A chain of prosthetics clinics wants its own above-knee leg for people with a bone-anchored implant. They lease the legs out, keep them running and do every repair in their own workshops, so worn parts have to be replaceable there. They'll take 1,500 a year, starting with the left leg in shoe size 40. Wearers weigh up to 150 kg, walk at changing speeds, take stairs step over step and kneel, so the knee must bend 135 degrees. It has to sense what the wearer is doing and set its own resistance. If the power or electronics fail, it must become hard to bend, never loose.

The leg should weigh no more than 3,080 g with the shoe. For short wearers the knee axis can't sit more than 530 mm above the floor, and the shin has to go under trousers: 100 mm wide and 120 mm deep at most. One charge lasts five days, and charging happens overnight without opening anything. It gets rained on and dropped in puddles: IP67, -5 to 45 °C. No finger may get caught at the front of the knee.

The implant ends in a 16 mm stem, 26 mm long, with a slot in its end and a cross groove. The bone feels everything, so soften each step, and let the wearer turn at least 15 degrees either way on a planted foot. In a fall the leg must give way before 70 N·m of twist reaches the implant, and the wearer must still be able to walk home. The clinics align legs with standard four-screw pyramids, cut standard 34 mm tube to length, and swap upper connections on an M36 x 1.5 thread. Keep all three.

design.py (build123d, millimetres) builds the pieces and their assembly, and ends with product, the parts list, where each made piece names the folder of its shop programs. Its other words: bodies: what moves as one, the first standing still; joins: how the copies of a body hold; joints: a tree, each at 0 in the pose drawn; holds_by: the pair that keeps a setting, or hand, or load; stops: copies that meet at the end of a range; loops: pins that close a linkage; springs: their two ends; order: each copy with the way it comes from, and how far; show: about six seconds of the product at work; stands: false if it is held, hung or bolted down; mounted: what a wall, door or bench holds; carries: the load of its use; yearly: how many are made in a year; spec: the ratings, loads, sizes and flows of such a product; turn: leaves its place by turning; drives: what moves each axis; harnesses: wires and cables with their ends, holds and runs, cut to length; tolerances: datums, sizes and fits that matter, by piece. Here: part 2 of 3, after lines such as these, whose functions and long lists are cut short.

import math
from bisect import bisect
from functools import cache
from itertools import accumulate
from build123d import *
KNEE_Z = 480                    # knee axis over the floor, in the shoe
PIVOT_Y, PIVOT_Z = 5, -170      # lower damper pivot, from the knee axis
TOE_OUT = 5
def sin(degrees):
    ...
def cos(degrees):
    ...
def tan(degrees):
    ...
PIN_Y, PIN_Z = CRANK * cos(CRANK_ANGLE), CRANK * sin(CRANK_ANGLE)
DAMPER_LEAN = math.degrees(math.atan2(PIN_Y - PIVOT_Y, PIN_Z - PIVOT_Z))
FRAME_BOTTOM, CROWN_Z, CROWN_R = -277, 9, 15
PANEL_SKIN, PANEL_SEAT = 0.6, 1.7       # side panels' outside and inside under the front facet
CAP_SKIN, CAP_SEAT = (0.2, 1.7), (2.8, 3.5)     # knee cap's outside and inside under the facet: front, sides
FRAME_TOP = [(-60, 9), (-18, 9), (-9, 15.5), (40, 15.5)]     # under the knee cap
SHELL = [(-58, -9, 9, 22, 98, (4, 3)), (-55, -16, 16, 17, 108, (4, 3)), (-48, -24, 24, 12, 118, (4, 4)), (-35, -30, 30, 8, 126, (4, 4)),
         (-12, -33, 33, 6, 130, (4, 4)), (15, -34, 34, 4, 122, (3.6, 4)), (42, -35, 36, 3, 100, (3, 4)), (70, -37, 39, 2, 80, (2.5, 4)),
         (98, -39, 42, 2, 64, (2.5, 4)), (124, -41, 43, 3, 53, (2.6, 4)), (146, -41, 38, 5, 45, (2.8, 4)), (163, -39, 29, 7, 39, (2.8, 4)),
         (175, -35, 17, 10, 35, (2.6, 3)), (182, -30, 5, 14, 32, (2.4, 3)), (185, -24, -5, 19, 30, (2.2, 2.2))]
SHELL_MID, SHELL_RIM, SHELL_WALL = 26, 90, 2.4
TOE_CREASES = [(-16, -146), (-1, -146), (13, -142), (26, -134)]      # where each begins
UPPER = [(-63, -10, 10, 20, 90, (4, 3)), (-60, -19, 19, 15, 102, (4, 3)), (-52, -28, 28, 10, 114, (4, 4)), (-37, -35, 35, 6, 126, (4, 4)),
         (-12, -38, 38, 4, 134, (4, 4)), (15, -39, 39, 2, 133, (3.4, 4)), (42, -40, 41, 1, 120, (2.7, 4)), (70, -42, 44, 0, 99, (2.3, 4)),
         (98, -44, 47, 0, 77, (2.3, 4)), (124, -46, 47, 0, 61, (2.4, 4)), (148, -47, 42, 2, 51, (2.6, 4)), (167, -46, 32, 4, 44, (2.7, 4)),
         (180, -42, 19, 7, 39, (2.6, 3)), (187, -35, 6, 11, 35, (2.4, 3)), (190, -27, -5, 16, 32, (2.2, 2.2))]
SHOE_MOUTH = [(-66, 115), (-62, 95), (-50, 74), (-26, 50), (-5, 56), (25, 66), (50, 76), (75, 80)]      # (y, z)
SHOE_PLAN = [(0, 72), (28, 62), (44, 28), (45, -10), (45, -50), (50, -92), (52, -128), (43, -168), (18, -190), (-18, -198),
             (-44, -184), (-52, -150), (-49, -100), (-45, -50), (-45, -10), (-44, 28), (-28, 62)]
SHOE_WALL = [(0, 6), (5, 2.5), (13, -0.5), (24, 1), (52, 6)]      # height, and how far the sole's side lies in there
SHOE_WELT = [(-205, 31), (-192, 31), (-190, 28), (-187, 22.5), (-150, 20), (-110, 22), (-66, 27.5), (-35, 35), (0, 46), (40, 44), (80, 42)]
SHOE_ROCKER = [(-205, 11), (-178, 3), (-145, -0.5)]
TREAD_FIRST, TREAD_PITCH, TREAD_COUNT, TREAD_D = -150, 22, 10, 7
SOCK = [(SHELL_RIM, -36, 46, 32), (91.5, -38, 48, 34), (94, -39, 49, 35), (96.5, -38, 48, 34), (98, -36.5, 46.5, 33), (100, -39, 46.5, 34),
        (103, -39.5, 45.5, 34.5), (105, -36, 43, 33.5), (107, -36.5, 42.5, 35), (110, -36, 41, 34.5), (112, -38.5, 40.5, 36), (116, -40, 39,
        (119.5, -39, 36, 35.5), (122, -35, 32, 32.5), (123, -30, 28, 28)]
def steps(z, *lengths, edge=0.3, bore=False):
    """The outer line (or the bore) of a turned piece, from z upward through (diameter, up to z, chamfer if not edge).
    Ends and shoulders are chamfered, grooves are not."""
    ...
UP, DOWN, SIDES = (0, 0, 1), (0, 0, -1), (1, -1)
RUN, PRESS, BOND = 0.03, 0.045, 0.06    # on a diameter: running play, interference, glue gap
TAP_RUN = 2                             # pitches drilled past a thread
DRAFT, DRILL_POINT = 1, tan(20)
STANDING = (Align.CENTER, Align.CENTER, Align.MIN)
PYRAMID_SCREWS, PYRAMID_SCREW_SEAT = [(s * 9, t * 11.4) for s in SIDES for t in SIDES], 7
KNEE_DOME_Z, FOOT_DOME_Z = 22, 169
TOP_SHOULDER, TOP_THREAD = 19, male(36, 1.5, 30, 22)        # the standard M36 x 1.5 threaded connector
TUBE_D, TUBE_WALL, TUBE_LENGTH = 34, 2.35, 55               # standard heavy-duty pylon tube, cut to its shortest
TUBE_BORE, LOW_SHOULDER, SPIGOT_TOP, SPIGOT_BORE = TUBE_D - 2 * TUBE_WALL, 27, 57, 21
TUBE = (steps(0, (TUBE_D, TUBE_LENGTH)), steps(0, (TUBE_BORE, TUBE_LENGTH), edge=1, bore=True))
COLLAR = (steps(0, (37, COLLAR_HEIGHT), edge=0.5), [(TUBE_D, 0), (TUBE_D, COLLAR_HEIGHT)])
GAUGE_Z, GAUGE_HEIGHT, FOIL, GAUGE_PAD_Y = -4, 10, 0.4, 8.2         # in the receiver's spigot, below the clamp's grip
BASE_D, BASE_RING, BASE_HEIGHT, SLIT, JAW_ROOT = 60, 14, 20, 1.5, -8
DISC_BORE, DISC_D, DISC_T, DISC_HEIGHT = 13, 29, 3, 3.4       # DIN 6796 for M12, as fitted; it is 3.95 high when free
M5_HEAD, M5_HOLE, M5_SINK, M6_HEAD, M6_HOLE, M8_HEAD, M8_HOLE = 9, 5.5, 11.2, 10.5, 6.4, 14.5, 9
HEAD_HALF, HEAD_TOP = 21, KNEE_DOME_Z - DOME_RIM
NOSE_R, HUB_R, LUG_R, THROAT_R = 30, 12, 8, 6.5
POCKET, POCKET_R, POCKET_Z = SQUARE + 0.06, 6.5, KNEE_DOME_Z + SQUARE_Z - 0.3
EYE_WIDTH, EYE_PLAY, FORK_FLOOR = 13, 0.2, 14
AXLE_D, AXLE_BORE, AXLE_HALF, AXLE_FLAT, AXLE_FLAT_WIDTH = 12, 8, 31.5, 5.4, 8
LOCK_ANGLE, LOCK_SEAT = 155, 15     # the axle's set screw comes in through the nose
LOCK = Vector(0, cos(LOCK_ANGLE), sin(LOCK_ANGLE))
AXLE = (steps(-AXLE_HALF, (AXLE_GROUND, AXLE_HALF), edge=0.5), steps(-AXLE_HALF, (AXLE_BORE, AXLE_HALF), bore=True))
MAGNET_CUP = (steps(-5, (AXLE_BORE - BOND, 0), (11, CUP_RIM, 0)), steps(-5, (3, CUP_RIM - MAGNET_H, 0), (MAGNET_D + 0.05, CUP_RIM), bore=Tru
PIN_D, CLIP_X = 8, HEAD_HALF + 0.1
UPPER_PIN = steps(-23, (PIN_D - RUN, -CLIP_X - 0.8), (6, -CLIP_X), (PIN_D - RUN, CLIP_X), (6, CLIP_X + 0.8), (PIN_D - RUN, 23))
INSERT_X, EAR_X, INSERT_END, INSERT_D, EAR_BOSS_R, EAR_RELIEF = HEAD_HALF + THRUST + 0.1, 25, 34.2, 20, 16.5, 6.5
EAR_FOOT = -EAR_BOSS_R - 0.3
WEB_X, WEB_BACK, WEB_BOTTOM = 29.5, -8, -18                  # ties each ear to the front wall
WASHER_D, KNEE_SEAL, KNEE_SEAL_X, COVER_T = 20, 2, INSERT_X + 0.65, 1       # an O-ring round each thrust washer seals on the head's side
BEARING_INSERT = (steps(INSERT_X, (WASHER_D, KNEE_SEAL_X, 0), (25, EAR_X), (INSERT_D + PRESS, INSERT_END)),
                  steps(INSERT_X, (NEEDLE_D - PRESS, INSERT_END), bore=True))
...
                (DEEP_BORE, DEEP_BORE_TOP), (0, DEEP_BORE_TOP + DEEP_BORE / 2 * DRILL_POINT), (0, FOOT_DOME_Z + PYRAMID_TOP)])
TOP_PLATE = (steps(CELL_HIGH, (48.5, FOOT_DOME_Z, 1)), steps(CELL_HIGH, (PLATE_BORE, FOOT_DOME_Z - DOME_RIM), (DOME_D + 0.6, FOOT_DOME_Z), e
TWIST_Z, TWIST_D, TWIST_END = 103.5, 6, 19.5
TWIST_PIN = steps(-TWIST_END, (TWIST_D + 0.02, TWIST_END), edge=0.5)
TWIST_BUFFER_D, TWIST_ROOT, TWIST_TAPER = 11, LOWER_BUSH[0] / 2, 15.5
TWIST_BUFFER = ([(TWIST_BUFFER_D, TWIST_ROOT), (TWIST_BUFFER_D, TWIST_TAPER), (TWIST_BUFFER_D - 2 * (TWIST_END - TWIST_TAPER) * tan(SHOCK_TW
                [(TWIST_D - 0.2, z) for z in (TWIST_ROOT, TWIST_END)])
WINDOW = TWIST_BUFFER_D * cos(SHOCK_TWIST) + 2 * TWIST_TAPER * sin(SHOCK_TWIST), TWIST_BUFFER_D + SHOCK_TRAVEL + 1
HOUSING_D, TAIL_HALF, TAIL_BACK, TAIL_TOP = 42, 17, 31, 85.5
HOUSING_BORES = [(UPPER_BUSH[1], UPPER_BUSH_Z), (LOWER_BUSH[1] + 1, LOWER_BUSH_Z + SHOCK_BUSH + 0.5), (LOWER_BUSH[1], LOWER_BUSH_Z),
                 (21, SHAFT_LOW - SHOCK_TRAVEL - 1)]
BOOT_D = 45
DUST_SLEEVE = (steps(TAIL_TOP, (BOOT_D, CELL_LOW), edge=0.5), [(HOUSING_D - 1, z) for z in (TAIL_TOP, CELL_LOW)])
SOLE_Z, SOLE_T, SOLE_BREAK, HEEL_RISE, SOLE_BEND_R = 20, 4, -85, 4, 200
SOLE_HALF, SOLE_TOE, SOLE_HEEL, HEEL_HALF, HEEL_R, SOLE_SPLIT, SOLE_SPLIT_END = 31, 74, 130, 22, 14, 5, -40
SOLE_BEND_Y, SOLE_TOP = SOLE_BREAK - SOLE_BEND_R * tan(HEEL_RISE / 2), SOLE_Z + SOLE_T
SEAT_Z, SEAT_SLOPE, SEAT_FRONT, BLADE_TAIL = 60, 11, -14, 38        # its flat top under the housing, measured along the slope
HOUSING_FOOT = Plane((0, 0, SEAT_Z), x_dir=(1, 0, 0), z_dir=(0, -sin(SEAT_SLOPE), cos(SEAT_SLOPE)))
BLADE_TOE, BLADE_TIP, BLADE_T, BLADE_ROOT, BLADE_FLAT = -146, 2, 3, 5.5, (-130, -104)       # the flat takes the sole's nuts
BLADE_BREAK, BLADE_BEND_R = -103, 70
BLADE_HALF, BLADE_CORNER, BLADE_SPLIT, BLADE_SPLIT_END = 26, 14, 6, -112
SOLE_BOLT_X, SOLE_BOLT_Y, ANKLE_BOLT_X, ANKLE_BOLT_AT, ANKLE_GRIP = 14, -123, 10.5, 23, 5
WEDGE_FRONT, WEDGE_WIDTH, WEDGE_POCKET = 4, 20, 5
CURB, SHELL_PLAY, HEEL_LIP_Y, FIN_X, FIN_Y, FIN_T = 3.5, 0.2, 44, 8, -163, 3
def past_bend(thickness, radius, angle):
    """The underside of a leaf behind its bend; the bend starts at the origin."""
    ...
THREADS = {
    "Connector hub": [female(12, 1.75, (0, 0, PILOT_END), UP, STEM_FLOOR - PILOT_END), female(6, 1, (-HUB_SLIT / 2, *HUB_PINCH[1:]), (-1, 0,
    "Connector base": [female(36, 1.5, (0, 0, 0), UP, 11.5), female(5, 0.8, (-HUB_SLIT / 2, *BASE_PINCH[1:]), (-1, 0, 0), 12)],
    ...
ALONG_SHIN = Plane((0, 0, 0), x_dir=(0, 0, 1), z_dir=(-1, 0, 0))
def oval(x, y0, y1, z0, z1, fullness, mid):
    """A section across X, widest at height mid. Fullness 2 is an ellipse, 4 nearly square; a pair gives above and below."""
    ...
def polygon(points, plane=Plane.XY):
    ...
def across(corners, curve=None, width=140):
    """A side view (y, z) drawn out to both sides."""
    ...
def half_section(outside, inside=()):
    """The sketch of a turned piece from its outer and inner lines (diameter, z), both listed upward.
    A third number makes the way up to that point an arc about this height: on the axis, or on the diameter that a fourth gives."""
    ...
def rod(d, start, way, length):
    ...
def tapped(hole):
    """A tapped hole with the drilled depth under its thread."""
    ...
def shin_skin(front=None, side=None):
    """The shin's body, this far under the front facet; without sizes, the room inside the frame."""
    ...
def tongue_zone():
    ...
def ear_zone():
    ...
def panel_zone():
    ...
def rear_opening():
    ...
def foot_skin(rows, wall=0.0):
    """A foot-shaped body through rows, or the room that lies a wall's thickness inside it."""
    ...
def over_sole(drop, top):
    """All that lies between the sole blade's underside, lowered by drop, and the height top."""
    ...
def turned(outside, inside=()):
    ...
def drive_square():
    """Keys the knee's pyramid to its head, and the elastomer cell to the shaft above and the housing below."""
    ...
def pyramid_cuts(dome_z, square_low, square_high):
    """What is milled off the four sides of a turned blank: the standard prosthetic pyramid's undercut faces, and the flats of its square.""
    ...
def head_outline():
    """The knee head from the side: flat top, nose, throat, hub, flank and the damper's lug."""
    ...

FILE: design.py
def make_knee_head():
    with BuildPart() as head:
        extrude(Plane.YZ * head_outline(), HEAD_HALF, both=True)
        with Locations((0, FORK_FLOOR, 0)):
            Box(EYE_WIDTH + EYE_PLAY, 30, 60, align=(Align.CENTER, Align.MIN, Align.CENTER), mode=Mode.SUBTRACT)
        for side in SIDES:
            for y, z, d in ((0, 0, AXLE_D), (PIN_Y, PIN_Z, PIN_D)):
                with Locations(Plane((side * HEAD_HALF, y, z), z_dir=(side, 0, 0))):
                    CounterSinkHole(d / 2, d / 2 + 0.3, HEAD_HALF, 90)
        with BuildSketch(Plane.XY.offset(POCKET_Z)):
            RectangleRounded(POCKET, POCKET, POCKET_R)
        extrude(amount=HEAD_TOP, mode=Mode.SUBTRACT)
        add([rod(d, (x, y, PYRAMID_SCREW_SEAT), way, HEAD_TOP) for x, y in PYRAMID_SCREWS for d, way in ((M5_HOLE, UP), (M5_HEAD, DOWN))], mode=Mode.SUBTRACT)
        add([*map(tapped, THREADS["Knee head"]), rod(M5_HOLE, LOCK * LOCK_SEAT, LOCK, 20)], mode=Mode.SUBTRACT)
        with BuildSketch(), Locations((0, BUMPER_Y)):
            RectangleRounded(BUMPER_LENGTH, BUMPER_WIDTH, BUMPER_R)
        extrude(amount=BUMPER_T + SHELF_TOP, mode=Mode.SUBTRACT)
    return head.part


def guard_holes():
    """The mouths and directions of the guard's screw holes, from its upper edge."""
    local = GUARD_EDGE.to_local_coords
    return [(local(place + GUARD_WAY * GUARD_T), local(place) - local(place + GUARD_WAY)) for place in GUARD_SCREWS]


def make_knee_guard():
    with BuildPart() as guard:
        add(leaf_bend(GUARD_WIDTH / 2, GUARD_T, NOSE_R, GUARD_ARC))
        add([rod(M3_HOLE, mouth - into, into, 3) for mouth, into in guard_holes()], mode=Mode.SUBTRACT)
    return guard.part


def make_knee_axle():
    with BuildPart() as axle:
        revolve(half_section(*AXLE), Axis.Z)
        with Locations((0, AXLE_FLAT, 0)):
            Box(AXLE_D, 2, AXLE_FLAT_WIDTH, align=(Align.CENTER, Align.MIN, Align.CENTER), mode=Mode.SUBTRACT)
    return axle.part


def make_magnet_cup():
    return turned(*MAGNET_CUP)


def make_upper_pin():
    return turned(UPPER_PIN)


# ================================================================ shin
def pad_outline(inset=0.0):
    """The lemon shape of the charging pad."""
    a = math.degrees(math.asin((PAD_R - PAD_TIP_R) / PAD_SCREW))
    big, tip = Vector(cos(a), sin(a)) * (PAD_R - inset), Vector(0, PAD_SCREW) + Vector(cos(a), sin(a)) * (PAD_TIP_R - inset)
    with BuildSketch() as outline:
        with BuildLine():
            for s in SIDES:
                ThreePointArc((s * big.X, -big.Y), (s * (PAD_R - inset), 0), (s * big.X, big.Y))
                ThreePointArc((tip.X, s * tip.Y), (0, s * (PAD_SCREW + PAD_TIP_R - inset)), (-tip.X, s * tip.Y))
                for t in SIDES:
                    Line((s * big.X, t * big.Y), (s * tip.X, t * tip.Y))
        make_face()
    return outline.face()


@cache
def frame_body():
    """The frame's outside: raised front facet, the seats of side panels and knee cap, the charging pad and the clamp's lugs."""
    lug = [(TUBE_D / 2, 0), (CLAMP_LUG_BACK - 2, 0), (CLAMP_LUG_BACK, 2), (CLAMP_LUG_BACK, CLAMP_LUG_TOP), (TUBE_D / 2, CLAMP_LENGTH)]
    with BuildPart() as body:
        add(shin_skin(0, 0))
        add(panel_zone() - shin_skin(PANEL_SEAT, PANEL_SEAT), mode=Mode.SUBTRACT)
        add(ear_zone() + tongue_zone() - shin_skin(*CAP_SEAT), mode=Mode.SUBTRACT)
        extrude(PAD * pad_outline(), 10, dir=-PAD.z_dir)
        add(across([(y, FRAME_BOTTOM + z) for y, z in lug], width=2 * CLAMP_LUG_HALF))
    return body.part


def shelf():
    """The bridge behind the front wall: the extension bumper meets its top, and the flexion stop sits on its back."""
    rise = (SHELF_TOP + 0.5 - STOP_SEAT.origin.Z) / STOP_SEAT.y_dir.Z
    top, foot, root = (STOP_SEAT.from_local_coords(p) for p in ((0, rise, 0), (0, STOP_HEIGHT / 2, 0), (0, STOP_HEIGHT / 2, -30)))
    with BuildPart() as bridge:
        add(across([(root.Y, top.Z), *((p.Y, p.Z) for p in (top, foot, root))]))
        with BuildSketch(Plane.YZ):
            Circle(2 * SHELF_R)
            Circle(SHELF_R, mode=Mode.SUBTRACT)
            Polygon((SHELF_RAMP[0] - NOSE_R, 0), (-NOSE_R, 0), (-NOSE_R, -SHELF_RAMP[1]), align=None)
        extrude(amount=SHELF_HALF, both=True, mode=Mode.SUBTRACT)
    return bridge.part


def frame_room(stock=0.0):
    """The frame's inside, less its bosses, with this much machining stock on them."""
    with BuildPart() as room:
        add(shin_skin())
        add([rod(d, (s * x, y, z), (s, 0, 0), 30) for s in SIDES
             for d, x, y, z in ((2 * EAR_BOSS_R, EAR_X - stock, 0, 0), (PIVOT_BOSS_D, PIVOT_X + 0.6, PIVOT_Y, PIVOT_Z))], mode=Mode.SUBTRACT)
        for s in SIDES:
            skirt = Plane((s * SKIRT_X, PIVOT_Y, PIVOT_Z), z_dir=(s, 0, 0))
            add(Solid.make_cone(PIVOT_BOSS_D / 2, SKIRT_D / 2, SKIRT_HEIGHT, skirt), mode=Mode.SUBTRACT)
            with Locations((s * (WEB_X + 10), WEB_BACK, WEB_BOTTOM)):
                Box(20, 50, 50, align=(Align.CENTER, Align.MAX, Align.MIN), mode=Mode.SUBTRACT)
        add(shelf(), mode=Mode.SUBTRACT)
        add([rod(8, hole["from"], -CASE.z_dir, 30) for hole in THREADS["Shin frame"][2:4]], mode=Mode.SUBTRACT)
        add([rod(8, hole["from"], -PAD.z_dir, 9.5) for hole in THREADS["Shin frame"][4:6]], mode=Mode.SUBTRACT)
        add(rod(10, WALL_CLIP.from_local_coords((0, -CLIP_STAND)), -WALL_CLIP.y_dir, 3), mode=Mode.SUBTRACT)
        top, crest = FRAME_BOTTOM + CLAMP_LENGTH, PIVOT_X + 1.2
        rib = [(crest, top), (crest, PIVOT_Z + PIVOT_BOSS_D / 2), (38.5, PIVOT_Z + PIVOT_RIB_RISE), (45, PIVOT_Z + PIVOT_RIB_RISE), (45, top)]
        for s in SIDES:
            for t in SIDES:
                extrude(polygon([(s * x, z) for x, z in rib], Plane.XZ.offset(t * PIVOT_RIB_PITCH / 2 - PIVOT_Y)), PIVOT_RIB / 2, both=True, mode=Mode.SUBTRACT)
        bore = TUBE_D - 2 * stock
        funnel = [(bore, FRAME_BOTTOM - 1), (bore, top), (TUBE_D + 4, top + 1), (50, top + 5), (62, top + CLAMP_RUN_OUT + 5), (79, top + 2 * CLAMP_RUN_OUT)]
        revolve(half_section([(80, funnel[0][1]), (80, funnel[-1][1])], funnel), Axis.Z, mode=Mode.SUBTRACT)
        add(rod(bore, (0, 0, FRAME_BOTTOM), DOWN, 12))
    return room.part


def frame_openings():
    return [rear_opening(), across([*FRAME_TOP, (40, 40), (-60, 40)]), rod(PAD_WINDOW, PAD.origin + PAD.z_dir * 12, -PAD.z_dir, 24)]


def clamp_slit():
    with BuildPart() as slit:
        with BuildSketch(Plane.XZ):
            SlotCenterPoint((0, FRAME_BOTTOM), SLIT_FORK, CLAMP_SLIT)
            for eye in SLIT_EYES:
                SlotCenterPoint((Vector(eye) + Vector(SLIT_FORK)) / 2, eye, SLIT_ARM)
            with Locations(*SLIT_EYES):
                Circle(SLIT_EYE / 2)
        extrude(amount=-40)
    return slit.part


def frame_bores(stock=0.0):
    """The seats of the inserts and caps on both sides."""
    return [rod(d - 2 * stock, (s * (x + stock), y, z), (s, 0, 0), 30) for s in SIDES for d, x, y, z in
            ((INSERT_D, 20, 0, 0), (AXLE_CAP_D, AXLE_CAP_X, 0, 0), (INSERT_D, 20, PIVOT_Y, PIVOT_Z), (PIVOT_RIM_D, PIVOT_SEAT, PIVOT_Y, PIVOT_Z))]


def lead_slot():
    with BuildPart() as slot:
        with BuildSketch(Plane.YZ.offset(LEAD_SLOT_X)):
            SlotCenterPoint((0, LEAD_SLOT_END / 2), (0, LEAD_SLOT_END), LEAD_SLOT)
        extrude(amount=15)
    return slot.part


def on_pivot_mouth(edge):
    """Whether this is an edge in which a pivot insert's seat meets the frame's outside."""
    return all(abs(p.X) > PIVOT_SEAT + 0.1 and abs(math.hypot(p.Y - PIVOT_Y, p.Z - PIVOT_Z) - PIVOT_RIM_D / 2) < 0.01 for p in edge.positions((0, 0.5, 1)))


def make_shin_frame():
    with BuildPart() as frame:
        add(frame_body())
        add(frame_room(), mode=Mode.SUBTRACT)
        for opening in frame_openings():
            add(opening, mode=Mode.SUBTRACT)
        add(frame_bores(), mode=Mode.SUBTRACT)
        chamfer(frame.edges().filter_by(on_pivot_mouth), PIVOT_MOUTH_BREAK)
        add([rod(AXLE_CAP_D + 2 * CAP_GROOVE_DEPTH, (s * AXLE_CAP_X, 0, 0), (s, 0, 0), CAP_GROOVE) for s in SIDES], mode=Mode.SUBTRACT)
        add(rod(PEG_D, (0, PEG_TIP, PEG_Z), (0, -1, 0), 10), mode=Mode.SUBTRACT)
        add(lead_slot(), mode=Mode.SUBTRACT)
        with BuildSketch(Plane.XY.offset(SHELF_TOP)), Locations((0, -NOSE_R)):
            RectangleRounded(2 * SHELF_HALF - 1, 20, 3, align=(Align.CENTER, Align.MIN))
        extrude(amount=20, mode=Mode.SUBTRACT)
        with BuildSketch(Plane.XY), Locations((0, -EAR_BOSS_R - 0.5)), GridLocations(2 * EAR_X - EAR_RELIEF, 0, 2, 1):
            SlotOverall(EAR_RELIEF, 6)      # run-out for the cutter that faces the ears
        extrude(amount=EAR_FOOT, mode=Mode.SUBTRACT)
        add([tapped(hole) for hole in THREADS["Shin frame"]], mode=Mode.SUBTRACT)
        add(clamp_slit(), mode=Mode.SUBTRACT)
        with Locations((0, 0, FRAME_BOTTOM)):
            Cone(TUBE_D / 2 + LEAD_IN, TUBE_D / 2, LEAD_IN, align=STANDING, mode=Mode.SUBTRACT)
        add([rod(d, seat, (s, 0, 0), length) for seat in CLAMP_SCREWS for d, s, length in ((M5_HEAD, 1, 20), (M5_HOLE, -1, CLAMP_SEAT))], mode=Mode.SUBTRACT)
    return frame.part


def cap_zone():
    """Where the knee cap has material, out to any thickness."""
    top = FRAME_TOP[0][1] + 1
    rims = across([(-60, top), (60, top), (60, 40), (-60, 40)], width=CAP_GAP + 2 * CAP_RIM)
    rims -= [across([(-70, 0), (70, 0), (70, 50), (-70, 50)], width=CAP_GAP), rod(2 * EAR_BOSS_R - 5, (-50, 0, 0), (1, 0, 0), 100)]
    with BuildPart() as zone:
        add(ear_zone() + tongue_zone())
        add(rear_opening(), mode=Mode.SUBTRACT)
        add(across([(CAP_LIP_Y, 0), (60, 0), (60, 50), (CAP_LIP_Y, 50)], width=CAP_GAP), mode=Mode.SUBTRACT)
        add(across([(0, -120), (90, -120), (90, 0), (0, 0)], width=CAP_GAP), mode=Mode.SUBTRACT)
        add(rod(AXLE_CAP_D, (-80, 0, 0), (1, 0, 0), 160), mode=Mode.SUBTRACT)
        add(shin_skin(*CAP_SEAT) - rims, mode=Mode.SUBTRACT)
    return zone.part


def make_knee_cap():
    with BuildPart() as cap:
        add(shin_skin(*CAP_SKIN))
        add(cap_zone(), mode=Mode.INTERSECT)
        peg = [(PEG_D, PEG_ROOT), (PEG_D - 0.1, PEG_BARB), (PEG_D + 2 * BEAD, PEG_BARB + 0.2), (PEG_D - 1, PEG_TIP)]
        add(Plane((0, 0, PEG_Z), z_dir=(0, 1, 0)) * turned(peg))       # snaps through the frame's wall
    return cap.part


def make_left_side_panel():
    with BuildPart() as panel:
        add(shin_skin(PANEL_SKIN, PANEL_SKIN))
        add(panel_zone() - ear_zone() - tongue_zone() - rear_opening(), mode=Mode.INTERSECT)
        add(shin_skin(PANEL_SEAT, PANEL_SEAT), mode=Mode.SUBTRACT)
        split(bisect_by=Plane.YZ)
    return panel.part


def make_right_side_panel():
    with BuildPart() as panel:
        mirror(make_left_side_panel(), Plane.YZ)
    return panel.part


# A snap bead, ramped both ways, and a bevelled crown
AXLE_CAP = ([(AXLE_CAP_D - 0.1, AXLE_CAP_X), *((AXLE_CAP_D + 2 * BEAD, AXLE_CAP_X + z) for z in (0.55, CAP_GROOVE - BEAD)),
             (AXLE_CAP_D, AXLE_CAP_X + CAP_GROOVE), (AXLE_CAP_D - 0.2, AXLE_CAP_TOP - 1), (AXLE_CAP_D - 3, AXLE_CAP_TOP)],
            [(AXLE_CAP_D - 2 * CAP_WALL, AXLE_CAP_X), *((d, AXLE_CAP_TOP - CAP_WALL - 0.2) for d in (AXLE_CAP_D - 2 * CAP_WALL - 0.2, 0)), (0, AXLE_CAP_TOP)])


def axle_cap_notch():
    top = INSERT_END + ANGLE_BOARD_T + 0.3
    corners = [(-LEAD_SLOT / 2 - 0.3, AXLE_CAP_X - 1), (LEAD_SLOT / 2 + 0.3, AXLE_CAP_X - 1), (LEAD_SLOT / 2, top), (-LEAD_SLOT / 2, top)]
    return Solid.extrude(polygon(corners, Plane.XZ), (0, -AXLE_CAP_D, 0))


def make_axle_cap():
    with BuildPart() as cap:
        revolve(half_section(*AXLE_CAP), Axis.Z)
        add(axle_cap_notch(), mode=Mode.SUBTRACT)       # lets the angle board's tail out
    return cap.part


def make_pivot_cap():
    with BuildPart() as cap:
        revolve(half_section([(PIVOT_CAP_D, PIVOT_HEAD), (PIVOT_CAP_D - 0.2, PIVOT_CAP_TOP - 1), (PIVOT_CAP_D - 3, PIVOT_CAP_TOP)]), Axis.Z)
        with BuildSketch(Plane.XY.offset(PIVOT_HEAD)):
            RegularPolygon((KEY + 0.2) / 2, 6, major_radius=False)      # a plug, tight in the pin's socket
        extrude(amount=0.3 - KEY_DEPTH, taper=DRAFT)
    return cap.part


def make_bearing_cover():
    """Shuts the right bearing's outer end, as the encoder board shuts the left one's."""
    return ring(0, INSERT_D, COVER_T)


def make_bearing_insert():
    return turned(*BEARING_INSERT)


def make_pivot_insert():
    return turned(*PIVOT_INSERT)


def make_pivot_pin():
    with BuildPart() as pin:
        revolve(half_section(*PIVOT_PIN), Axis.Z)
        with BuildSketch(Plane.XY.offset(PIVOT_HEAD)):
            RegularPolygon(KEY / 2, 6, major_radius=False)
        extrude(amount=-KEY_DEPTH, mode=Mode.SUBTRACT)
    return pin.part


def make_extension_bumper():
    with BuildPart() as bumper:
        with BuildSketch():
            RectangleRounded(BUMPER_LENGTH, BUMPER_WIDTH, BUMPER_R)
        extrude(amount=BUMPER_T, taper=DRAFT)
    return bumper.part


def make_flexion_stop():
    """The thinnest of the exchangeable stops: a pad for each cheek of the head's fork; z points away from the frame's shelf."""
    gap = (EYE_WIDTH + EYE_PLAY) / 2
    with BuildPart() as stop:
        with BuildSketch(), GridLocations(STOP_HALF + gap, 0, 2, 1):
            RectangleRounded(STOP_HALF - gap, STOP_HEIGHT, 1.5)
        extrude(amount=STOP_T, taper=DRAFT)
        with BuildSketch():
            Rectangle(STOP_HALF, STOP_HEIGHT - 4)
        extrude(amount=STOP_WEB)
        with GridLocations(2 * STOP_SCREW_X, 0, 2, 1):
            Cylinder(1.7, 20, mode=Mode.SUBTRACT)
    return stop.part


def make_sensor_tube():
    return turned(*TUBE)


def make_tube_collar():
    return turned(*COLLAR)


# ================================================================ electronics
def case_body():
    with BuildPart() as body:
        with BuildSketch(Plane.XY.offset(CASE_DEPTH)):
            RectangleRounded(CASE_WIDTH, CASE_LENGTH, CASE_R)
        extrude(amount=-CASE_DEPTH, taper=DRAFT)
        fillet(body.edges().group_by(Axis.Z)[0], 1.5)
        with BuildSketch(Plane.XY.offset(CASE_DEPTH)):
            for x, y in CASE_EARS:
                SlotCenterPoint((x, 0.9 * y), (x, y), 6.6)
        extrude(amount=-CASE_EAR_T)
    return body.part


def case_room():
    """What is hollow in the electronics case: its inside less the board's posts, the screw holes and the leads' notches."""
    with BuildPart() as room:
        with BuildSketch(Plane.XY.offset(CASE_DEPTH)):
            RectangleRounded(CASE_WIDTH - 2 * CASE_WALL, CASE_LENGTH - 2 * CASE_WALL, CASE_R - CASE_WALL)
        extrude(amount=CASE_WALL - CASE_DEPTH, taper=DRAFT)
        fillet(room.edges().group_by(Axis.Z)[0], 0.4)
        with GridLocations(2 * POST_X, 2 * POST_Y, 2, 2):
            Cone(2.5, 2.3, MAIN_BOARD_Z, align=STANDING, mode=Mode.SUBTRACT)
        with Locations((0, 0, CASE_WALL)), GridLocations(2 * POST_X, 2 * POST_Y, 2, 2):
            Cone(0.8, 0.88, MAIN_BOARD_Z - CASE_WALL, align=STANDING)
        for x, end in NOTCHES:
            with BuildSketch(Plane.XY.offset(CASE_DEPTH)), Locations((x, end * (CASE_LENGTH / 2 - 1))):
                Rectangle(NOTCH_WIDTH, 4)
            extrude(amount=-NOTCH_DEPTH, taper=3)
        with Locations((0, 0, CASE_DEPTH - CASE_EAR_T)), Locations(*CASE_EARS):
            Cylinder(1.7, CASE_EAR_T, align=STANDING)
    return room.part


def make_electronics_case():
    with BuildPart() as case:
        add(case_body())
        add(case_room(), mode=Mode.SUBTRACT)
    return case.part


def make_electronics_lid():
    with BuildPart() as lid:
        with BuildSketch():
            RectangleRounded(CASE_WIDTH, CASE_LENGTH, CASE_R)
        extrude(amount=CASE_WALL, taper=DRAFT)
        with BuildSketch():
            RectangleRounded(CASE_WIDTH - 2 * CASE_WALL - 0.3, CASE_LENGTH - 2 * CASE_WALL - 0.3, CASE_R - CASE_WALL)
            RectangleRounded(CASE_WIDTH - 4 * CASE_WALL, CASE_LENGTH - 4 * CASE_WALL, CASE_R - 2 * CASE_WALL, mode=Mode.SUBTRACT)
        extrude(amount=-0.6)
        with Locations(BEEPER_AT):
            Hole(VENT_D / 2)        # for the beeper's sound and the air, behind a membrane
    return lid.part


def make_battery_pad():
    with BuildPart() as pad:
        with BuildSketch():
            RectangleRounded(CELL[0] - 2, CELL[1] - 2, 2)
        extrude(amount=CELL_PAD)
    return pad.part


def make_main_board():
    with BuildPart() as board:
        with BuildSketch():
            RectangleRounded(*MAIN_BOARD, 1)
            with Locations(*[(s * POST_X, s * POST_Y) for s in SIDES]):
                Circle(1.2, mode=Mode.SUBTRACT)
        extrude(amount=BOARD_T)
    return board.part


def make_servo_board():
    with BuildPart() as board:
        with BuildSketch() as outline:
            Rectangle(*SERVO_BOARD)
            with Locations((0, SERVO_BOARD[1] / 2)):
                Rectangle(*SERVO_TONGUE, align=(Align.CENTER, Align.MIN))       # carries the capacitor that parks the valves
            fillet(outline.vertices(), 1)
        extrude(amount=BOARD_T)
    return board.part


def make_angle_board():
    with BuildPart() as board:
        with BuildSketch() as outline:
            Circle(ANGLE_BOARD_D / 2)
            Rectangle(ANGLE_TAIL, -ANGLE_TAIL_END, align=(Align.CENTER, Align.MAX))
            fillet(outline.vertices().filter_by(lambda v: v.Y < -1), 1)
        extrude(amount=ANGLE_BOARD_T)
    return board.part


def charging_body():
    with BuildPart() as body:
        for low, high in (((0, 0), (0.2, PAD_HEIGHT - 1)), ((0.2, PAD_HEIGHT - 1), (1.4, PAD_HEIGHT))):
            loft([Pos(0, 0, z) * pad_outline(inset) for inset, z in (low, high)], ruled=True)
        with Locations((0, 0, PAD_HEIGHT)), GridLocations(0, 2 * PAD_SCREW, 1, 2):
            CounterBoreHole(1.7, 3.2, PAD_HEIGHT - PAD_SEAT)
        with Locations((0, 0, PAD_HEIGHT)):
            CounterBoreHole(PAD_DIMPLE / 2, COIL_D / 2 + 1, PAD_DISH, 2 * PAD_DISH)      # centres the charger
    return body.part


def charging_room():
    return Solid.make_cone(PAD_R - 2.2, PAD_R - 2.4, PAD_HEIGHT - PAD_WALL)


def make_charging_cover():
    with BuildPart() as cover:
        add(charging_body())
        add(charging_room(), mode=Mode.SUBTRACT)
    return cover.part


def make_cover_gasket():
    with BuildPart() as gasket:
        extrude(pad_outline(), GASKET_T, dir=UP)
        Cylinder(COIL_D / 2 + 1, 2, mode=Mode.SUBTRACT)
        with GridLocations(0, 2 * PAD_SCREW, 1, 2):
            Cylinder(1.7, 2, mode=Mode.SUBTRACT)
    return gasket.part

# ================================================================ damper
def block_outline():
    with BuildSketch() as outline:
        half = [(9, BLOCK_FRONT), (BLOCK_HALF, -9), (BLOCK_HALF, BLOCK_BACK)]
        Polygon(*half, *[(-x, y) for x, y in half[::-1]], align=None)
        fillet(outline.vertices().group_by(Axis.Y)[-1], BLOCK_HALF - VALVE_X)
        fillet(outline.vertices().filter_by(lambda v: v.Y < 0), 2)
    return outline.face()


def barrel_outline():
    """The barrel and the rib that carries the rod side's oil way; the servo towers stand in its two hollows."""
    x, y, rib = BARREL_R * cos(VALVE_ANGLE), BARREL_R * sin(VALVE_ANGLE), VALVE_X - VALVE_ROOM
    with BuildSketch() as outline:
        with BuildLine():
            ThreePointArc((-x, y), (0, -BARREL_R), (x, y))
            RadiusArc((x, y), (rib, VALVE_Y), VALVE_ROOM)
            Polyline((rib, VALVE_Y), (rib, RIB_BACK), (-rib, RIB_BACK), (-rib, VALVE_Y))
            RadiusArc((-rib, VALVE_Y), (-x, y), VALVE_ROOM)
        make_face()
        fillet(outline.vertices().group_by(Axis.Y)[-1], 1.5)
    return outline.face()


def bore_steps():
    """Where the cylinder's bores narrow: the smaller diameter, the height, and the way out."""
    gland, cap = (thread["to"][2] - out * TAP_RUN * thread["pitch"] for thread, out in zip(THREADS["Cylinder"], SIDES))
    return [(STORE_D, cap, DOWN), (MOUTH_D, gland, UP), (BORE_D, MOUTH_Z, UP)]


def make_cylinder():
    with BuildPart() as cylinder:
        extrude(Pos(0, 0, BLOCK_BOTTOM) * block_outline(), BLOCK_TOP - BLOCK_BOTTOM, dir=UP)
        extrude(Pos(0, 0, BLOCK_TOP) * barrel_outline(), BARREL_TOP - BLOCK_TOP, dir=UP)
        with Locations((0, STEP_Y, STEP_Z)):
            Box(60, 30, 40, align=(Align.CENTER, Align.MIN, Align.MAX), mode=Mode.SUBTRACT)
        with Locations((0, FILL_STEP_Y, FILL_Z)):       # sinks the fill screw under the connector's reach in deep flexion
            Box(60, 30, 40, align=(Align.CENTER, Align.MIN, Align.MIN), mode=Mode.SUBTRACT)
        with Locations((MOMENT_X, 0, MOMENT_Z)):
            Box(10, 80, MOMENT_WIDTH, align=(Align.MIN, Align.CENTER, Align.CENTER), mode=Mode.SUBTRACT)
        add([rod(BORE_D, (0, 0, BORE_FLOOR), UP, 80), rod(MOUTH_D, (0, 0, MOUTH_Z), UP, 30), rod(STORE_D, (0, 0, STORE_ROOF), DOWN, 40)], mode=Mode.SUBTRACT)
        add([tapped(hole) for hole in THREADS["Cylinder"]], mode=Mode.SUBTRACT)
        for d, z, out in bore_steps():      # lead the seals into the bores
            with Locations(Plane((0, 0, z), z_dir=out)):
                Cone(d / 2, d / 2 + LEAD_IN, LEAD_IN / tan(30), align=(Align.CENTER, Align.CENTER, Align.MAX), mode=Mode.SUBTRACT)
        for s in SIDES:     # valve seats and pivot bushes
            x = s * VALVE_X
            add([rod(SLEEVE_D, (x, VALVE_Y, SLEEVE_Z - 0.7), UP, 22), rod(SLEEVE_D - 0.3, (x, VALVE_Y, SEAT_FLOOR), UP, 2),
                 rod(DRAIN_D, (x, VALVE_Y, RETURN_Z - 2), UP, 6), rod(PIVOT_BUSH_D, (s * BLOCK_HALF, 0, 0), (-s, 0, 0), PIVOT_HOLE)], mode=Mode.SUBTRACT)
        with Locations((0, VALVE_Y, BLOCK_TOP - 0.3)), GridLocations(2 * VALVE_X, 0, 2, 1):
            Cone(SLEEVE_D / 2, SLEEVE_D / 2 + 0.3, 0.3, align=STANDING, mode=Mode.SUBTRACT)
        # Seats of the check valves, which refill each side of the piston, and of the relief valve
        for x, y, d, throat in (*((x, y, CHECK_D, CHECK_THROAT) for x, y in CHECKS), (OVERLOAD_X, 0, OVERLOAD_D, OVERLOAD_THROAT)):
            add([rod(d, (x, y, CHECK_TOP), DOWN, CHECK_TOP - STEP_Z), rod(throat, (x, y, BORE_FLOOR + 0.5), DOWN, 2)], mode=Mode.SUBTRACT)
        add([rod(BIG_PLUG_D, (0, VALVE_Y, STEP_Z), UP, BIG_PLUG_LENGTH), rod(GALLERY_D, FILL_PORT, DOWN, BARREL_TOP - CHECK_TOP)], mode=Mode.SUBTRACT)
        for mouth, way, depth in GALLERIES:
            add([rod(GALLERY_D, mouth, way, depth), rod(PLUG_D, mouth, way, PLUG_D)], mode=Mode.SUBTRACT)
    return cylinder.part


def make_gland():
    with BuildPart() as gland:
        revolve(half_section(*GLAND), Axis.Z)
        with Locations((0, 0, GLAND_TOP)), PolarLocations(SPANNER_R, 2):
            Hole(SPANNER_HOLE / 2, SPANNER_HOLE)
    return gland.part


def make_piston():
    with BuildPart() as piston:
        revolve(half_section(*PISTON), Axis.Z)
        with Locations(Plane((0, 0, -PISTON_HEIGHT), x_dir=(1, 0, 0), z_dir=DOWN)), PolarLocations(PISTON_SPANNER_R, 2):
            Hole(SPANNER_HOLE / 2, SPANNER_HOLE)
        with Locations(Plane((0, BYPASS_Y, -PISTON_HEIGHT), z_dir=DOWN)):
            CounterBoreHole(BYPASS_THROAT / 2, BYPASS_D / 2, CHECK_LENGTH)
    return piston.part


def make_piston_rod():
    with BuildPart() as piece:
        revolve(half_section(PISTON_ROD), Axis.Z)
        with Locations((0, 0, ROD_FLATS_Z)), GridLocations(ROD_FLATS + 4, 0, 2, 1):
            Box(4, ROD_D, ROD_FLATS_WIDTH, mode=Mode.SUBTRACT)
    return piece.part


def eye_outline():
    with BuildSketch() as outline:
        Circle(EYE_R)
        Rectangle(EYE_NECK, EYE_LENGTH, align=(Align.CENTER, Align.MAX))
        fillet(outline.vertices().filter_by(lambda v: -EYE_R < v.Y < -1), 6)
    return outline.face()


def make_rod_eye():
    with BuildPart() as eye:
        extrude(Plane.YZ * eye_outline(), EYE_WIDTH / 2, both=True)
        with Locations(Plane.YZ.offset(EYE_WIDTH / 2)):
            CounterSinkHole(BUSH_D / 2, BUSH_D / 2 + 0.3, counter_sink_angle=90)
        add(tapped(THREADS["Rod eye"][0]), mode=Mode.SUBTRACT)
    return eye.part


def make_accumulator_piston():
    with BuildPart() as piston:
        revolve(half_section(*STORE_PISTON), Axis.Z)
        add(tapped(THREADS["Accumulator piston"][0]), mode=Mode.SUBTRACT)
    return piston.part


def make_accumulator_cap():
    with BuildPart() as cap:
        revolve(half_section(*STORE_CAP), Axis.Z)
        with BuildSketch(Plane.XY.offset(CUP_Z)):
            RegularPolygon(KEY / 2, 6, major_radius=False)      # takes the key, then a membrane through which the spring's room breathes
        extrude(amount=SPRING_Z - CUP_Z, mode=Mode.SUBTRACT)
    return cap.part


def make_accumulator_spring():
    """Its ends are closed and ground."""
    return ring(SPRING_D - 2 * SPRING_WIRE, SPRING_D, SPRING_LENGTH)


def make_valve_sleeve():
    """The groove round it feeds both ports, whichever way they point."""
    with BuildPart() as sleeve:
        revolve(half_section(*VALVE_SLEEVE), Axis.Z)
        add(rod(PORT_D, (0, -10, PORT_Z), (0, 1, 0), 20), mode=Mode.SUBTRACT)
    return sleeve.part


def feather_centre():
    """The middle of the arc that is a metering groove's floor; the port lies along +y."""
    return Vector(cos(FEATHER_END), -sin(FEATHER_END)) * FEATHER_OFFSET


def make_valve_core():
    with BuildSketch() as feather:
        Rectangle(CORE_D, CORE_D, align=(Align.MIN, Align.MIN))
        with Locations(feather_centre()):
            Circle(math.hypot(CORE_GROUND / 2, FEATHER_OFFSET), mode=Mode.SUBTRACT)
    with BuildPart() as core:
        revolve(half_section(*VALVE_CORE), Axis.Z)
        add([rod(d, (0, -10, z), (0, 1, 0), 20) for d, z in ((PORT_D, PORT_Z), (RELIEF, RELIEF_Z))], mode=Mode.SUBTRACT)
        with BuildSketch(Plane.XY.offset(PORT_Z)), PolarLocations(0, 2):
            add(feather.sketch)
        extrude(amount=FEATHER_WIDTH / 2, both=True, mode=Mode.SUBTRACT)
        with Locations((0, 0, TANG_Z)), GridLocations(TANG + 4, 0, 2, 1):
            Box(4, 8, 5, align=STANDING, mode=Mode.SUBTRACT)
    return core.part


def make_valve_coupler():
    """An Oldham disc: it floats on two crossed slots between the core's tang and the flats of the motor's shaft."""
    with BuildPart() as coupler:
        revolve(half_section(COUPLER), Axis.Z)
        with Locations(Pos(0, 0, COUPLER_Z), Pos(0, 0, COUPLER_TOP - COUPLER_SLOT) * Rot(0, 0, 90)):
            Box(SLOT_WIDTH, 2 * COUPLER_D, COUPLER_SLOT, align=STANDING, mode=Mode.SUBTRACT)
    return coupler.part


def servo_outline(inset, z):
    """The servo unit from above: a lobe round each motor, and the board's room behind the barrel's rib."""
    r, notch, back = VALVE_ROOM - 0.3 - inset, RIB_BACK + 0.3 + inset, SERVO_BACK - inset
    with BuildSketch() as outline:
        with BuildLine():
            for s in SIDES:
                ThreePointArc((s * VALVE_X - r, VALVE_Y), (s * VALVE_X, VALVE_Y - r), (s * VALVE_X + r, VALVE_Y))
            for x, y, corner in ((VALVE_X - r, notch, 1 + inset), (VALVE_X + r, back, 3 - inset)):
                FilletPolyline((x, VALVE_Y), (x, y), (-x, y), (-x, VALVE_Y), radius=corner)
        make_face()
    return Pos(0, 0, z) * outline.face()


def servo_bores():
    """The rooms of the couplers and the sleeves' flanges, open downward."""
    shape = turned([(11.4, BLOCK_TOP), (11.3, SLEEVE_FLANGE + 0.1), (9.9, SLEEVE_FLANGE + 0.1), (9.3, SLEEVE_FLANGE + 0.5), (9, MOTOR_Z)])
    return [Pos(s * VALVE_X, VALVE_Y) * shape for s in SIDES]


def make_servo_case():
    half = SERVO_BOARD[0] / 2
    with BuildPart() as case:
        extrude(servo_outline(0, BLOCK_TOP), SERVO_DECK - BLOCK_TOP, dir=UP)
        with BuildSketch(Plane.XY.offset(BLOCK_TOP)):
            for x, y in SERVO_SCREWS:
                SlotCenterPoint((x - math.copysign(1, x), y + 4), (x, y), 6)
            with Locations(*SERVO_SCREWS):
                Circle(1.45, mode=Mode.SUBTRACT)
        extrude(amount=SERVO_DECK - BLOCK_TOP)
        with Locations((0, VALVE_Y, SERVO_DECK)), GridLocations(2 * VALVE_X, 0, 2, 1):
            Cone(6.55, 6.3, TOWER_TOP - SERVO_DECK, align=STANDING)
        with Locations((0, VALVE_Y, MOTOR_Z)), GridLocations(2 * VALVE_X, 0, 2, 1):
            Cone(MOTOR_D / 2 + 0.02, MOTOR_D / 2 + 0.13, TOWER_TOP - MOTOR_Z, align=STANDING, mode=Mode.SUBTRACT)
        add(servo_bores(), mode=Mode.SUBTRACT)
        with BuildSketch(Plane.XY.offset(SERVO_DECK)), Locations((0, SERVO_BOARD_Y + BOARD_T / 2)), GridLocations(2 * half, 0, 2, 1):
            Rectangle(3, 3.8)       # the board's two guides
        extrude(amount=9, taper=0.6)
        with BuildSketch(Plane.XY.offset(SERVO_DECK + 9)), Locations((0, SERVO_BOARD_Y + BOARD_T / 2)):
            Rectangle(2 * half + 0.5, BOARD_T + 0.3)
        extrude(amount=-9, taper=0.6, mode=Mode.SUBTRACT)
        with BuildSketch(Plane.XY.offset(BLOCK_TOP)):
            for s in SIDES:     # the two leads are laid in from behind and potted
                SlotCenterPoint((s * SERVO_LEAD_X, SERVO_BACK), (s * SERVO_LEAD_X, SERVO_LEAD_Y), SERVO_LEAD_D)
        extrude(amount=SERVO_DECK - BLOCK_TOP, mode=Mode.SUBTRACT)
    return case.part


def servo_hood(wall):
    """The cover's body, this far under its outside. The wall keeps its thickness round the roof's edge."""
    with BuildPart() as hood:
        loft([servo_outline(wall + (z - SERVO_DECK) * tan(0.6), z) for z in (SERVO_DECK, SERVO_TOP - wall)], ruled=True)
        fillet(hood.faces().sort_by(Axis.Z)[-1].edges(), SERVO_ROOF_R - wall)
    return hood.part


def make_servo_cover():
    with BuildPart() as cover:
        add(servo_hood(0))
        add(servo_hood(SERVO_WALL), mode=Mode.SUBTRACT)
    return cover.part


# ================================================================ foot
def make_shock_top_plate():
    return turned(*TOP_PLATE)


def make_shock_cell():
    with BuildPart() as cell:
        revolve(half_section(*SHOCK_CELL), Axis.Z)
        for low, high in ((CELL_LOW, BALL_LOW), (BALL_HIGH, CELL_FREE)):
            extrude(Pos(0, 0, low) * drive_square(), high - low, mode=Mode.SUBTRACT)
    return cell.part


def make_cell_ring():
    return turned(*CELL_RING)


def make_shock_shaft():
    with BuildPart() as shaft:
        revolve(half_section(*SHOCK_SHAFT), Axis.Z)
        for cut in pyramid_cuts(FOOT_DOME_Z, BALL_HIGH, CELL_HIGH):
            add(cut, mode=Mode.SUBTRACT)
        add(rod(TWIST_D, (-TWIST_END, 0, TWIST_Z), (1, 0, 0), 2 * TWIST_END), mode=Mode.SUBTRACT)
    return shaft.part


def make_twist_pin():
    return turned(TWIST_PIN)


def make_twist_buffer():
    return turned(*TWIST_BUFFER)


def make_shock_buffer():
    return ring(BUFFER_BORE, GUIDE_D, BUFFER_T)


def make_dust_sleeve():
    return turned(*DUST_SLEEVE)


def housing_outline():
    """The housing's foot from above: round in front, with a tail for the ankle bolts."""
    with BuildSketch() as outline:
        Circle(TAIL_HALF)
        Rectangle(2 * TAIL_HALF, TAIL_BACK, align=(Align.CENTER, Align.MIN))
        fillet(outline.vertices().group_by(Axis.Y)[-1], 6)
    return outline.face()


def twist_window():
    with BuildSketch(Plane.YZ) as window, Locations((0, TWIST_Z + TWIST_BUFFER_D / 2)):
        RectangleRounded(*WINDOW, 3.2, align=(Align.CENTER, Align.MAX))
    return window.sketch.face()


def make_shock_housing():
    with BuildPart() as housing:
        extrude(Pos(0, 0, TAIL_TOP) * housing_outline(), 40, dir=DOWN)
        split(bisect_by=HOUSING_FOOT)
        add(rod(HOUSING_D, (0, 0, TAIL_TOP), UP, CELL_LOW - TAIL_TOP))
        extrude(Pos(0, 0, CELL_LOW) * drive_square(), RING_HEIGHT)
        add(rod(GUIDE_D, (0, 0, CELL_LOW), UP, GUIDE_TOP - CELL_LOW))
        add([rod(d, (0, 0, z), UP, GUIDE_TOP - z) for d, z in HOUSING_BORES], mode=Mode.SUBTRACT)
        with Locations((0, 0, GUIDE_TOP)):
            CounterSinkHole(UPPER_BUSH[1] / 2, UPPER_BUSH[1] / 2 + 0.3, 1, 90)
        extrude(twist_window(), HOUSING_D, both=True, mode=Mode.SUBTRACT)
        add([tapped(hole) for hole in THREADS["Shock housing"]], mode=Mode.SUBTRACT)
    return housing.part


def leaf_bend(half, thickness, radius, angle):
    section = polygon([(-half, 0), (half, 0), (half, thickness), (-half, thickness)], Plane.XZ)
    return Solid.revolve(section, angle, Axis((0, 0, radius + thickness), (1, 0, 0)))


def blade_side():
    """The main blade from the side, laid so that the housing's seat is z = 0."""
    seat = lambda along, under=0: tuple(HOUSING_FOOT.from_local_coords((0, along, -under)))[1:]
    with BuildSketch() as side:
        Polygon((BLADE_TOE, SOLE_TOP), (BLADE_BREAK, SOLE_TOP), seat(SEAT_FRONT, BLADE_ROOT), seat(WEDGE_FRONT, ANKLE_GRIP), seat(BLADE_TAIL, ANKLE_GRIP),
                seat(BLADE_TAIL), seat(SEAT_FRONT), *((y, SOLE_TOP + BLADE_T) for y in BLADE_FLAT[::-1]), (BLADE_TOE, SOLE_TOP + BLADE_TIP), align=None)
        fillet(side.vertices().filter_by(lambda v: SOLE_BOLT_Y < v.X < 0), BLADE_BEND_R)
    return HOUSING_FOOT.location.inverse() * (Plane.YZ * side.face())


def make_main_blade():
    size = blade_side().bounding_box()
    with BuildPart() as blade:
        extrude(blade_side(), BLADE_HALF + 1, both=True)
        with BuildSketch():
            with Locations((0, size.center().Y)):
                RectangleRounded(2 * BLADE_HALF, size.size.Y, BLADE_CORNER)
            SlotCenterPoint((0, size.min.Y), (0, BLADE_SPLIT_END), BLADE_SPLIT, mode=Mode.SUBTRACT)
        extrude(amount=30, both=True, mode=Mode.INTERSECT)
        for s in SIDES:
            add(rod(M8_HOLE, (s * ANKLE_BOLT_X, ANKLE_BOLT_AT, 0), DOWN, ANKLE_GRIP), mode=Mode.SUBTRACT)
            add(HOUSING_FOOT.location.inverse() * rod(M5_HOLE, (s * SOLE_BOLT_X, SOLE_BOLT_Y, SOLE_Z), UP, 20), mode=Mode.SUBTRACT)
    return blade.part


def sole_toe():
    with BuildSketch() as toe:
        Rectangle(2 * SOLE_HALF, SOLE_TOE - SOLE_HALF, align=(Align.CENTER, Align.MAX))
        with Locations((0, SOLE_HALF - SOLE_TOE)):
            Circle(SOLE_HALF)
        SlotCenterPoint((0, -SOLE_TOE), (0, SOLE_SPLIT_END), SOLE_SPLIT, mode=Mode.SUBTRACT)
    return toe.face()


def sole_heel():
    with BuildSketch() as heel:
        Polygon((-SOLE_HALF, 0), (SOLE_HALF, 0), (HEEL_HALF, SOLE_HEEL), (-HEEL_HALF, SOLE_HEEL), align=None)
        fillet(heel.vertices().group_by(Axis.Y)[-1], HEEL_R)
    return heel.face()


def sole_outline():
    """The sole blade laid flat."""
    bent = math.radians(HEEL_RISE) * (SOLE_BEND_R - SOLE_T / 2)
    with BuildSketch() as outline:
        add([sole_toe(), Pos(0, bent) * sole_heel()])
        Rectangle(2 * SOLE_HALF, bent, align=(Align.CENTER, Align.MIN))
    return outline.face()


def make_sole_blade():
    bend = SOLE_T, SOLE_BEND_R - SOLE_T, HEEL_RISE
    with BuildPart() as blade:
        extrude(sole_toe(), SOLE_T)
        add(leaf_bend(SOLE_HALF, *bend))
        extrude(past_bend(*bend) * sole_heel(), SOLE_T)
        with Locations(Plane((0, SOLE_BOLT_Y - SOLE_BEND_Y, 0), x_dir=(1, 0, 0), z_dir=DOWN)), GridLocations(2 * SOLE_BOLT_X, 0, 2, 1):
            CounterSinkHole(M5_HOLE / 2, M5_SINK / 2, counter_sink_angle=90)
    return blade.part


def wedge_pocket():
    return rod(M8_HEAD, (0, ANKLE_BOLT_AT, -ANKLE_GRIP), DOWN, WEDGE_POCKET)


def make_heel_wedge():
    """Fills the gap between the blades, and sits over an ankle bolt's head; the housing's seat is z = 0."""
    with BuildPart() as wedge:
        with BuildSketch(Plane.XY.offset(-ANKLE_GRIP)), Locations((0, WEDGE_FRONT)):
            RectangleRounded(WEDGE_WIDTH, BLADE_TAIL - WEDGE_FRONT - 1, 4, align=(Align.CENTER, Align.MIN))
        extrude(amount=-35)
        add([wedge_pocket(), HOUSING_FOOT.location.inverse() * over_sole(-SOLE_T / cos(HEEL_RISE), 0)], mode=Mode.SUBTRACT)
    return wedge.part


@cache
def shell_body():
    with BuildPart() as body:
        add(foot_skin(SHELL))
        add(over_sole(SHELL_WALL, SHELL_RIM), mode=Mode.INTERSECT)
    return body.part


def shell_room():
    top, lip = SHELL_RIM + 5, SOLE_TOP + (HEEL_LIP_Y - SOLE_BREAK) * tan(HEEL_RISE) + 2
    bed = Solid.extrude(Pos(0, SOLE_BEND_Y) * Face(sole_outline().outer_wire().offset_2d(SHELL_PLAY)), (0, 0, top))
    fin = across([(-200, SOLE_Z), (FIN_Y, SOLE_Z), (FIN_Y + 25, SOLE_Z + 25), (-200, SOLE_Z + 25)], width=FIN_T)
    with BuildPart() as room:
        add(foot_skin(SHELL, SHELL_WALL) & over_sole(-CURB, top))
        add(across([(HEEL_LIP_Y, SOLE_Z), (HEEL_LIP_Y, lip), (HEEL_LIP_Y + 20, lip + 8), (HEEL_LIP_Y + 20, SOLE_Z)]), mode=Mode.SUBTRACT)
        add([Pos(s * FIN_X, 0) * fin for s in SIDES], mode=Mode.SUBTRACT)
        add(bed & (over_sole(0, top) - over_sole(-SOLE_T - SHELL_PLAY, top)))
    return room.part


def toe_creases():
    with BuildPart() as creases:
        with BuildSketch(Plane.XY.offset(SOLE_Z + 1)):
            for x, y in TOE_CREASES:
                SlotCenterPoint((x, -190), (x, y), 2)
        extrude(amount=40)
        add(foot_skin(SHELL, 1), mode=Mode.SUBTRACT)
    return creases.part


def make_foot_shell():
    with BuildPart() as shell:
        add(shell_body())
        add(toe_creases(), mode=Mode.SUBTRACT)
        add(shell_room(), mode=Mode.SUBTRACT)
    return shell.part


# ================================================================ bought parts, to their catalogue sizes
def ring(bore, outer, length):
    with BuildPart() as piece:
        Cylinder(outer / 2, length, align=STANDING)
        if bore:
            Cylinder(bore / 2, length, align=STANDING, mode=Mode.SUBTRACT)
    return piece.part


def o_ring(bore, cord):
    with BuildPart() as piece:
        Torus((bore + cord) / 2, cord / 2)
    return piece.part


def screw(d, length, head, key, depth):
    """A shank from z = 0 down, the head's outline, and a hexagon socket."""
    tip = min(0.12 * d, 0.6)
    with BuildPart() as piece:
        revolve(half_section([(d - 2 * tip, -length), (d, tip - length), *head]), Axis.Z)
        with BuildSketch(Plane.XY.offset(head[-1][1])):
            RegularPolygon(key / 2, 6, major_radius=False)
        extrude(amount=-depth, mode=Mode.SUBTRACT)
    return piece.part


def cap_screw(d, length):
    across_head, key = {2.5: (4.5, 2), 5: (8.5, 4), 6: (10, 5)}[d]
    return screw(d, length, [(d, 0), (across_head, 0), (across_head, 0.9 * d), (across_head - 0.16 * d, d)], key, 0.55 * d)


def button_screw(d, length):
    across_head, key, h = *{3: (5.7, 2), 5: (9.5, 3), 8: (14, 5)}[d], 0.55 * d
    return screw(d, length, [(d, 0), (across_head, 0), (across_head, 0.15 * h), (0.9 * across_head, 0.4 * h), (0.43 * across_head, h)], key, 0.6 * h)


def sunk_screw(d, length):
    return screw(d, length, [(d, -0.62 * d), (2.24 * d, 0)], d - 2, 0.44 * d)


def set_screw(d, length):
    return screw(d, length, [(d, 0)], {5: 2.5, 8: 4}[d], 0.39 * length)


def hex_screw(d, length, flats, height):
    corners = flats / cos(30)
    with BuildPart() as piece:
        revolve(half_section(steps(-length, (d, 0, 0.6), (corners + 0.2, height, 1.4))), Axis.Z)
        with BuildSketch():
            RegularPolygon(corners / 2, 6)
        extrude(amount=length, both=True, mode=Mode.INTERSECT)
    return piece.part


def make_spring_washer():
    return turned([(DISC_D, DISC_HEIGHT - DISC_T), (DISC_D, DISC_HEIGHT)], [(DISC_BORE, 0), (DISC_BORE, DISC_T)])


def make_board_screw():
    return screw(2.2, 6.5, [(2.2, 0), (4.2, 0), (4.2, 1.06), (2.8, 1.83)], 1.3, 1)


def make_lock_nut():
    with BuildPart() as nut:
        with BuildSketch():
            RegularPolygon(4, 6, major_radius=False)
        extrude(amount=4.7)
        Cylinder(3.6, 6.2, align=STANDING)
        Hole(2.5)
    return nut.part


def make_pin_clip():
    with BuildPart() as clip:
        with BuildSketch():
            Circle(6)
            Circle(3, mode=Mode.SUBTRACT)
            Rectangle(8, 5.2, align=(Align.MIN, Align.CENTER), mode=Mode.SUBTRACT)
        extrude(amount=0.7)
    return clip.part


def make_pivot_bush():
    return turned([(PIVOT_BUSH_D + PRESS, -PIVOT_BUSH), (PIVOT_BUSH_D + PRESS, 0), (18, 0), (18, 1)], [(PIVOT_D, -PIVOT_BUSH), (PIVOT_D, 1)])


def make_piston_guide_ring():
    with BuildPart() as band:
        add(ring(22, BORE_D - RUN, 4))
        Box(1.5, BORE_D, 10, align=(Align.CENTER, Align.MAX, Align.CENTER), mode=Mode.SUBTRACT)
    return band.part


def make_valve_motor():
    return turned([(MOTOR_D, 0), (MOTOR_D, MOTOR_LENGTH)], [(SHAFT_D + 0.04, 0), (SHAFT_D + 0.04, 4), (0, 4), (0, MOTOR_LENGTH)])


def make_valve_motor_shaft():
    with BuildPart() as shaft:
        add(rod(SHAFT_D, (0, 0, -SHAFT_LENGTH), UP, SHAFT_LENGTH + 3.9))
        with Locations((0, 0, -1)), GridLocations(0, TANG + 1, 1, 2):
            Box(3, 1, SHAFT_LENGTH, align=(Align.CENTER, Align.CENTER, Align.MAX), mode=Mode.SUBTRACT)
    return shaft.part


def make_battery():
    with BuildPart() as battery:
        Box(*CELL, align=STANDING)
        fillet(battery.edges().filter_by(Axis.Y), 1.5)
    return battery.part


def make_charging_receiver():
    with BuildPart() as coil:
        Cylinder(COIL_D / 2, COIL_T, align=STANDING)
        Box(4, 3, 4, align=(Align.CENTER, Align.CENTER, Align.MAX))      # its socket
    return coil.part


def make_moment_gauge():
    with BuildPart() as gauge:
        Box(12, 1.6, 10, align=(Align.CENTER, Align.MIN, Align.CENTER))
    return gauge.part


def make_wire_clip():
    with BuildPart() as clip:
        with BuildSketch():
            Circle(2)
            with Locations((0, -CLIP_STAND)):
                Rectangle(7, 0.9, align=(Align.CENTER, Align.MIN))
            Circle(1.2, mode=Mode.SUBTRACT)
            Rectangle(0.5, 3, align=(Align.CENTER, Align.MIN), mode=Mode.SUBTRACT)
        extrude(amount=3, both=True)
    return clip.part


def make_tube_gauges():
    with BuildPart() as gauges:
        add(ring(SPIGOT_BORE - BOND - 2 * FOIL, SPIGOT_BORE - BOND, GAUGE_HEIGHT))
        with Locations((0, -GAUGE_PAD_Y, GAUGE_HEIGHT / 2)):
            Box(6.5, 3.4, GAUGE_HEIGHT)       # potted terminals
    return gauges.part


def make_sock():
    with BuildPart() as sock:
        add(Solid.make_loft([ALONG_SHIN * oval(z, front, back, -half, half, 2.5, 0) for z, front, back, half in SOCK], ruled=True))
        add(rod(BOOT_D - 1, (0, 0, CELL_LOW), DOWN, 30), mode=Mode.SUBTRACT)
        add(rod(RING_D - 1, (0, 0, CELL_LOW), UP, 20), mode=Mode.SUBTRACT)
        with Locations((0, 0, BALL_Z)):
            Sphere(BALL_D / 2 + 0.2, mode=Mode.SUBTRACT)
    return sock.part

@cache
def shoe_last():
    return foot_skin(UPPER) & over_sole(SHELL_WALL + 2, 150)


def make_shoe_upper():
    with BuildPart() as upper:
        add(shoe_last())
        add(shell_body(), mode=Mode.SUBTRACT)
        add(across([(SHOE_MOUTH[-1][0], 160), (SHOE_MOUTH[0][0], 160)], SHOE_MOUTH), mode=Mode.SUBTRACT)
    return upper.part


def make_shoe_sole():
    middle, half_width, half_length = -64, 46, 134
    levels = [[Vector(x * (1 - inset / half_width), middle + (y - middle) * (1 - inset / half_length), z) for x, y in SHOE_PLAN] for z, inset in SHOE_WALL]
    with BuildPart() as sole:
        add(Solid.make_loft([Wire([Edge.make_spline(level, periodic=True, parameters=list(range(len(level) + 1)))]) for level in levels], ruled=True))
        add(across([*SHOE_WELT, (SHOE_WELT[-1][0], 70), (SHOE_WELT[0][0], 70)]), mode=Mode.SUBTRACT)
        add(across([(SHOE_ROCKER[0][0], SHOE_ROCKER[-1][1])], SHOE_ROCKER), mode=Mode.SUBTRACT)
        add([rod(TREAD_D, (-70, TREAD_FIRST + k * TREAD_PITCH, -0.5), (1, 0, 0), 140) for k in range(TREAD_COUNT)], mode=Mode.SUBTRACT)
        add(shoe_last(), mode=Mode.SUBTRACT)
    return sole.part


# ================================================================ places
KNEE = Pos(0, 0, KNEE_Z)
KNEE_DOME = KNEE * Pos(0, 0, KNEE_DOME_Z)
CONNECTOR = KNEE_DOME * Pos(0, 0, TOP_SHOULDER)
HUB = CONNECTOR * Pos(0, 0, BASE_HEIGHT)
PIN = KNEE * Pos(0, PIN_Y, PIN_Z)
PIVOT = KNEE * Pos(0, PIVOT_Y, PIVOT_Z)
DAMPER = PIVOT * Rot(-DAMPER_LEAN, 0, 0)
ROD = DAMPER * Pos(0, 0, ROD_Z)
OUTWARD = [Plane((0, 0, 0), x_dir=(0, s, 0), z_dir=(s, 0, 0)).location for s in SIDES]
BACKWARD = Plane((0, 0, 0), x_dir=(-1, 0, 0), z_dir=(0, 1, 0)).location
VALVES = [DAMPER * Pos(s * VALVE_X, VALVE_Y) * Rot(0, 0, way - 90) for s, way in ((1, VALVE_ANGLE), (-1, 0))]     # flexion, extension; both open
BOX = KNEE * CASE.location
CHARGER = KNEE * PAD.location
COIL = CHARGER * Pos(0, 0, GASKET_T + PAD_HEIGHT - PAD_WALL - COIL_T)
STOP = KNEE * STOP_SEAT.location
FOOT = Rot(0, 0, TOE_OUT)
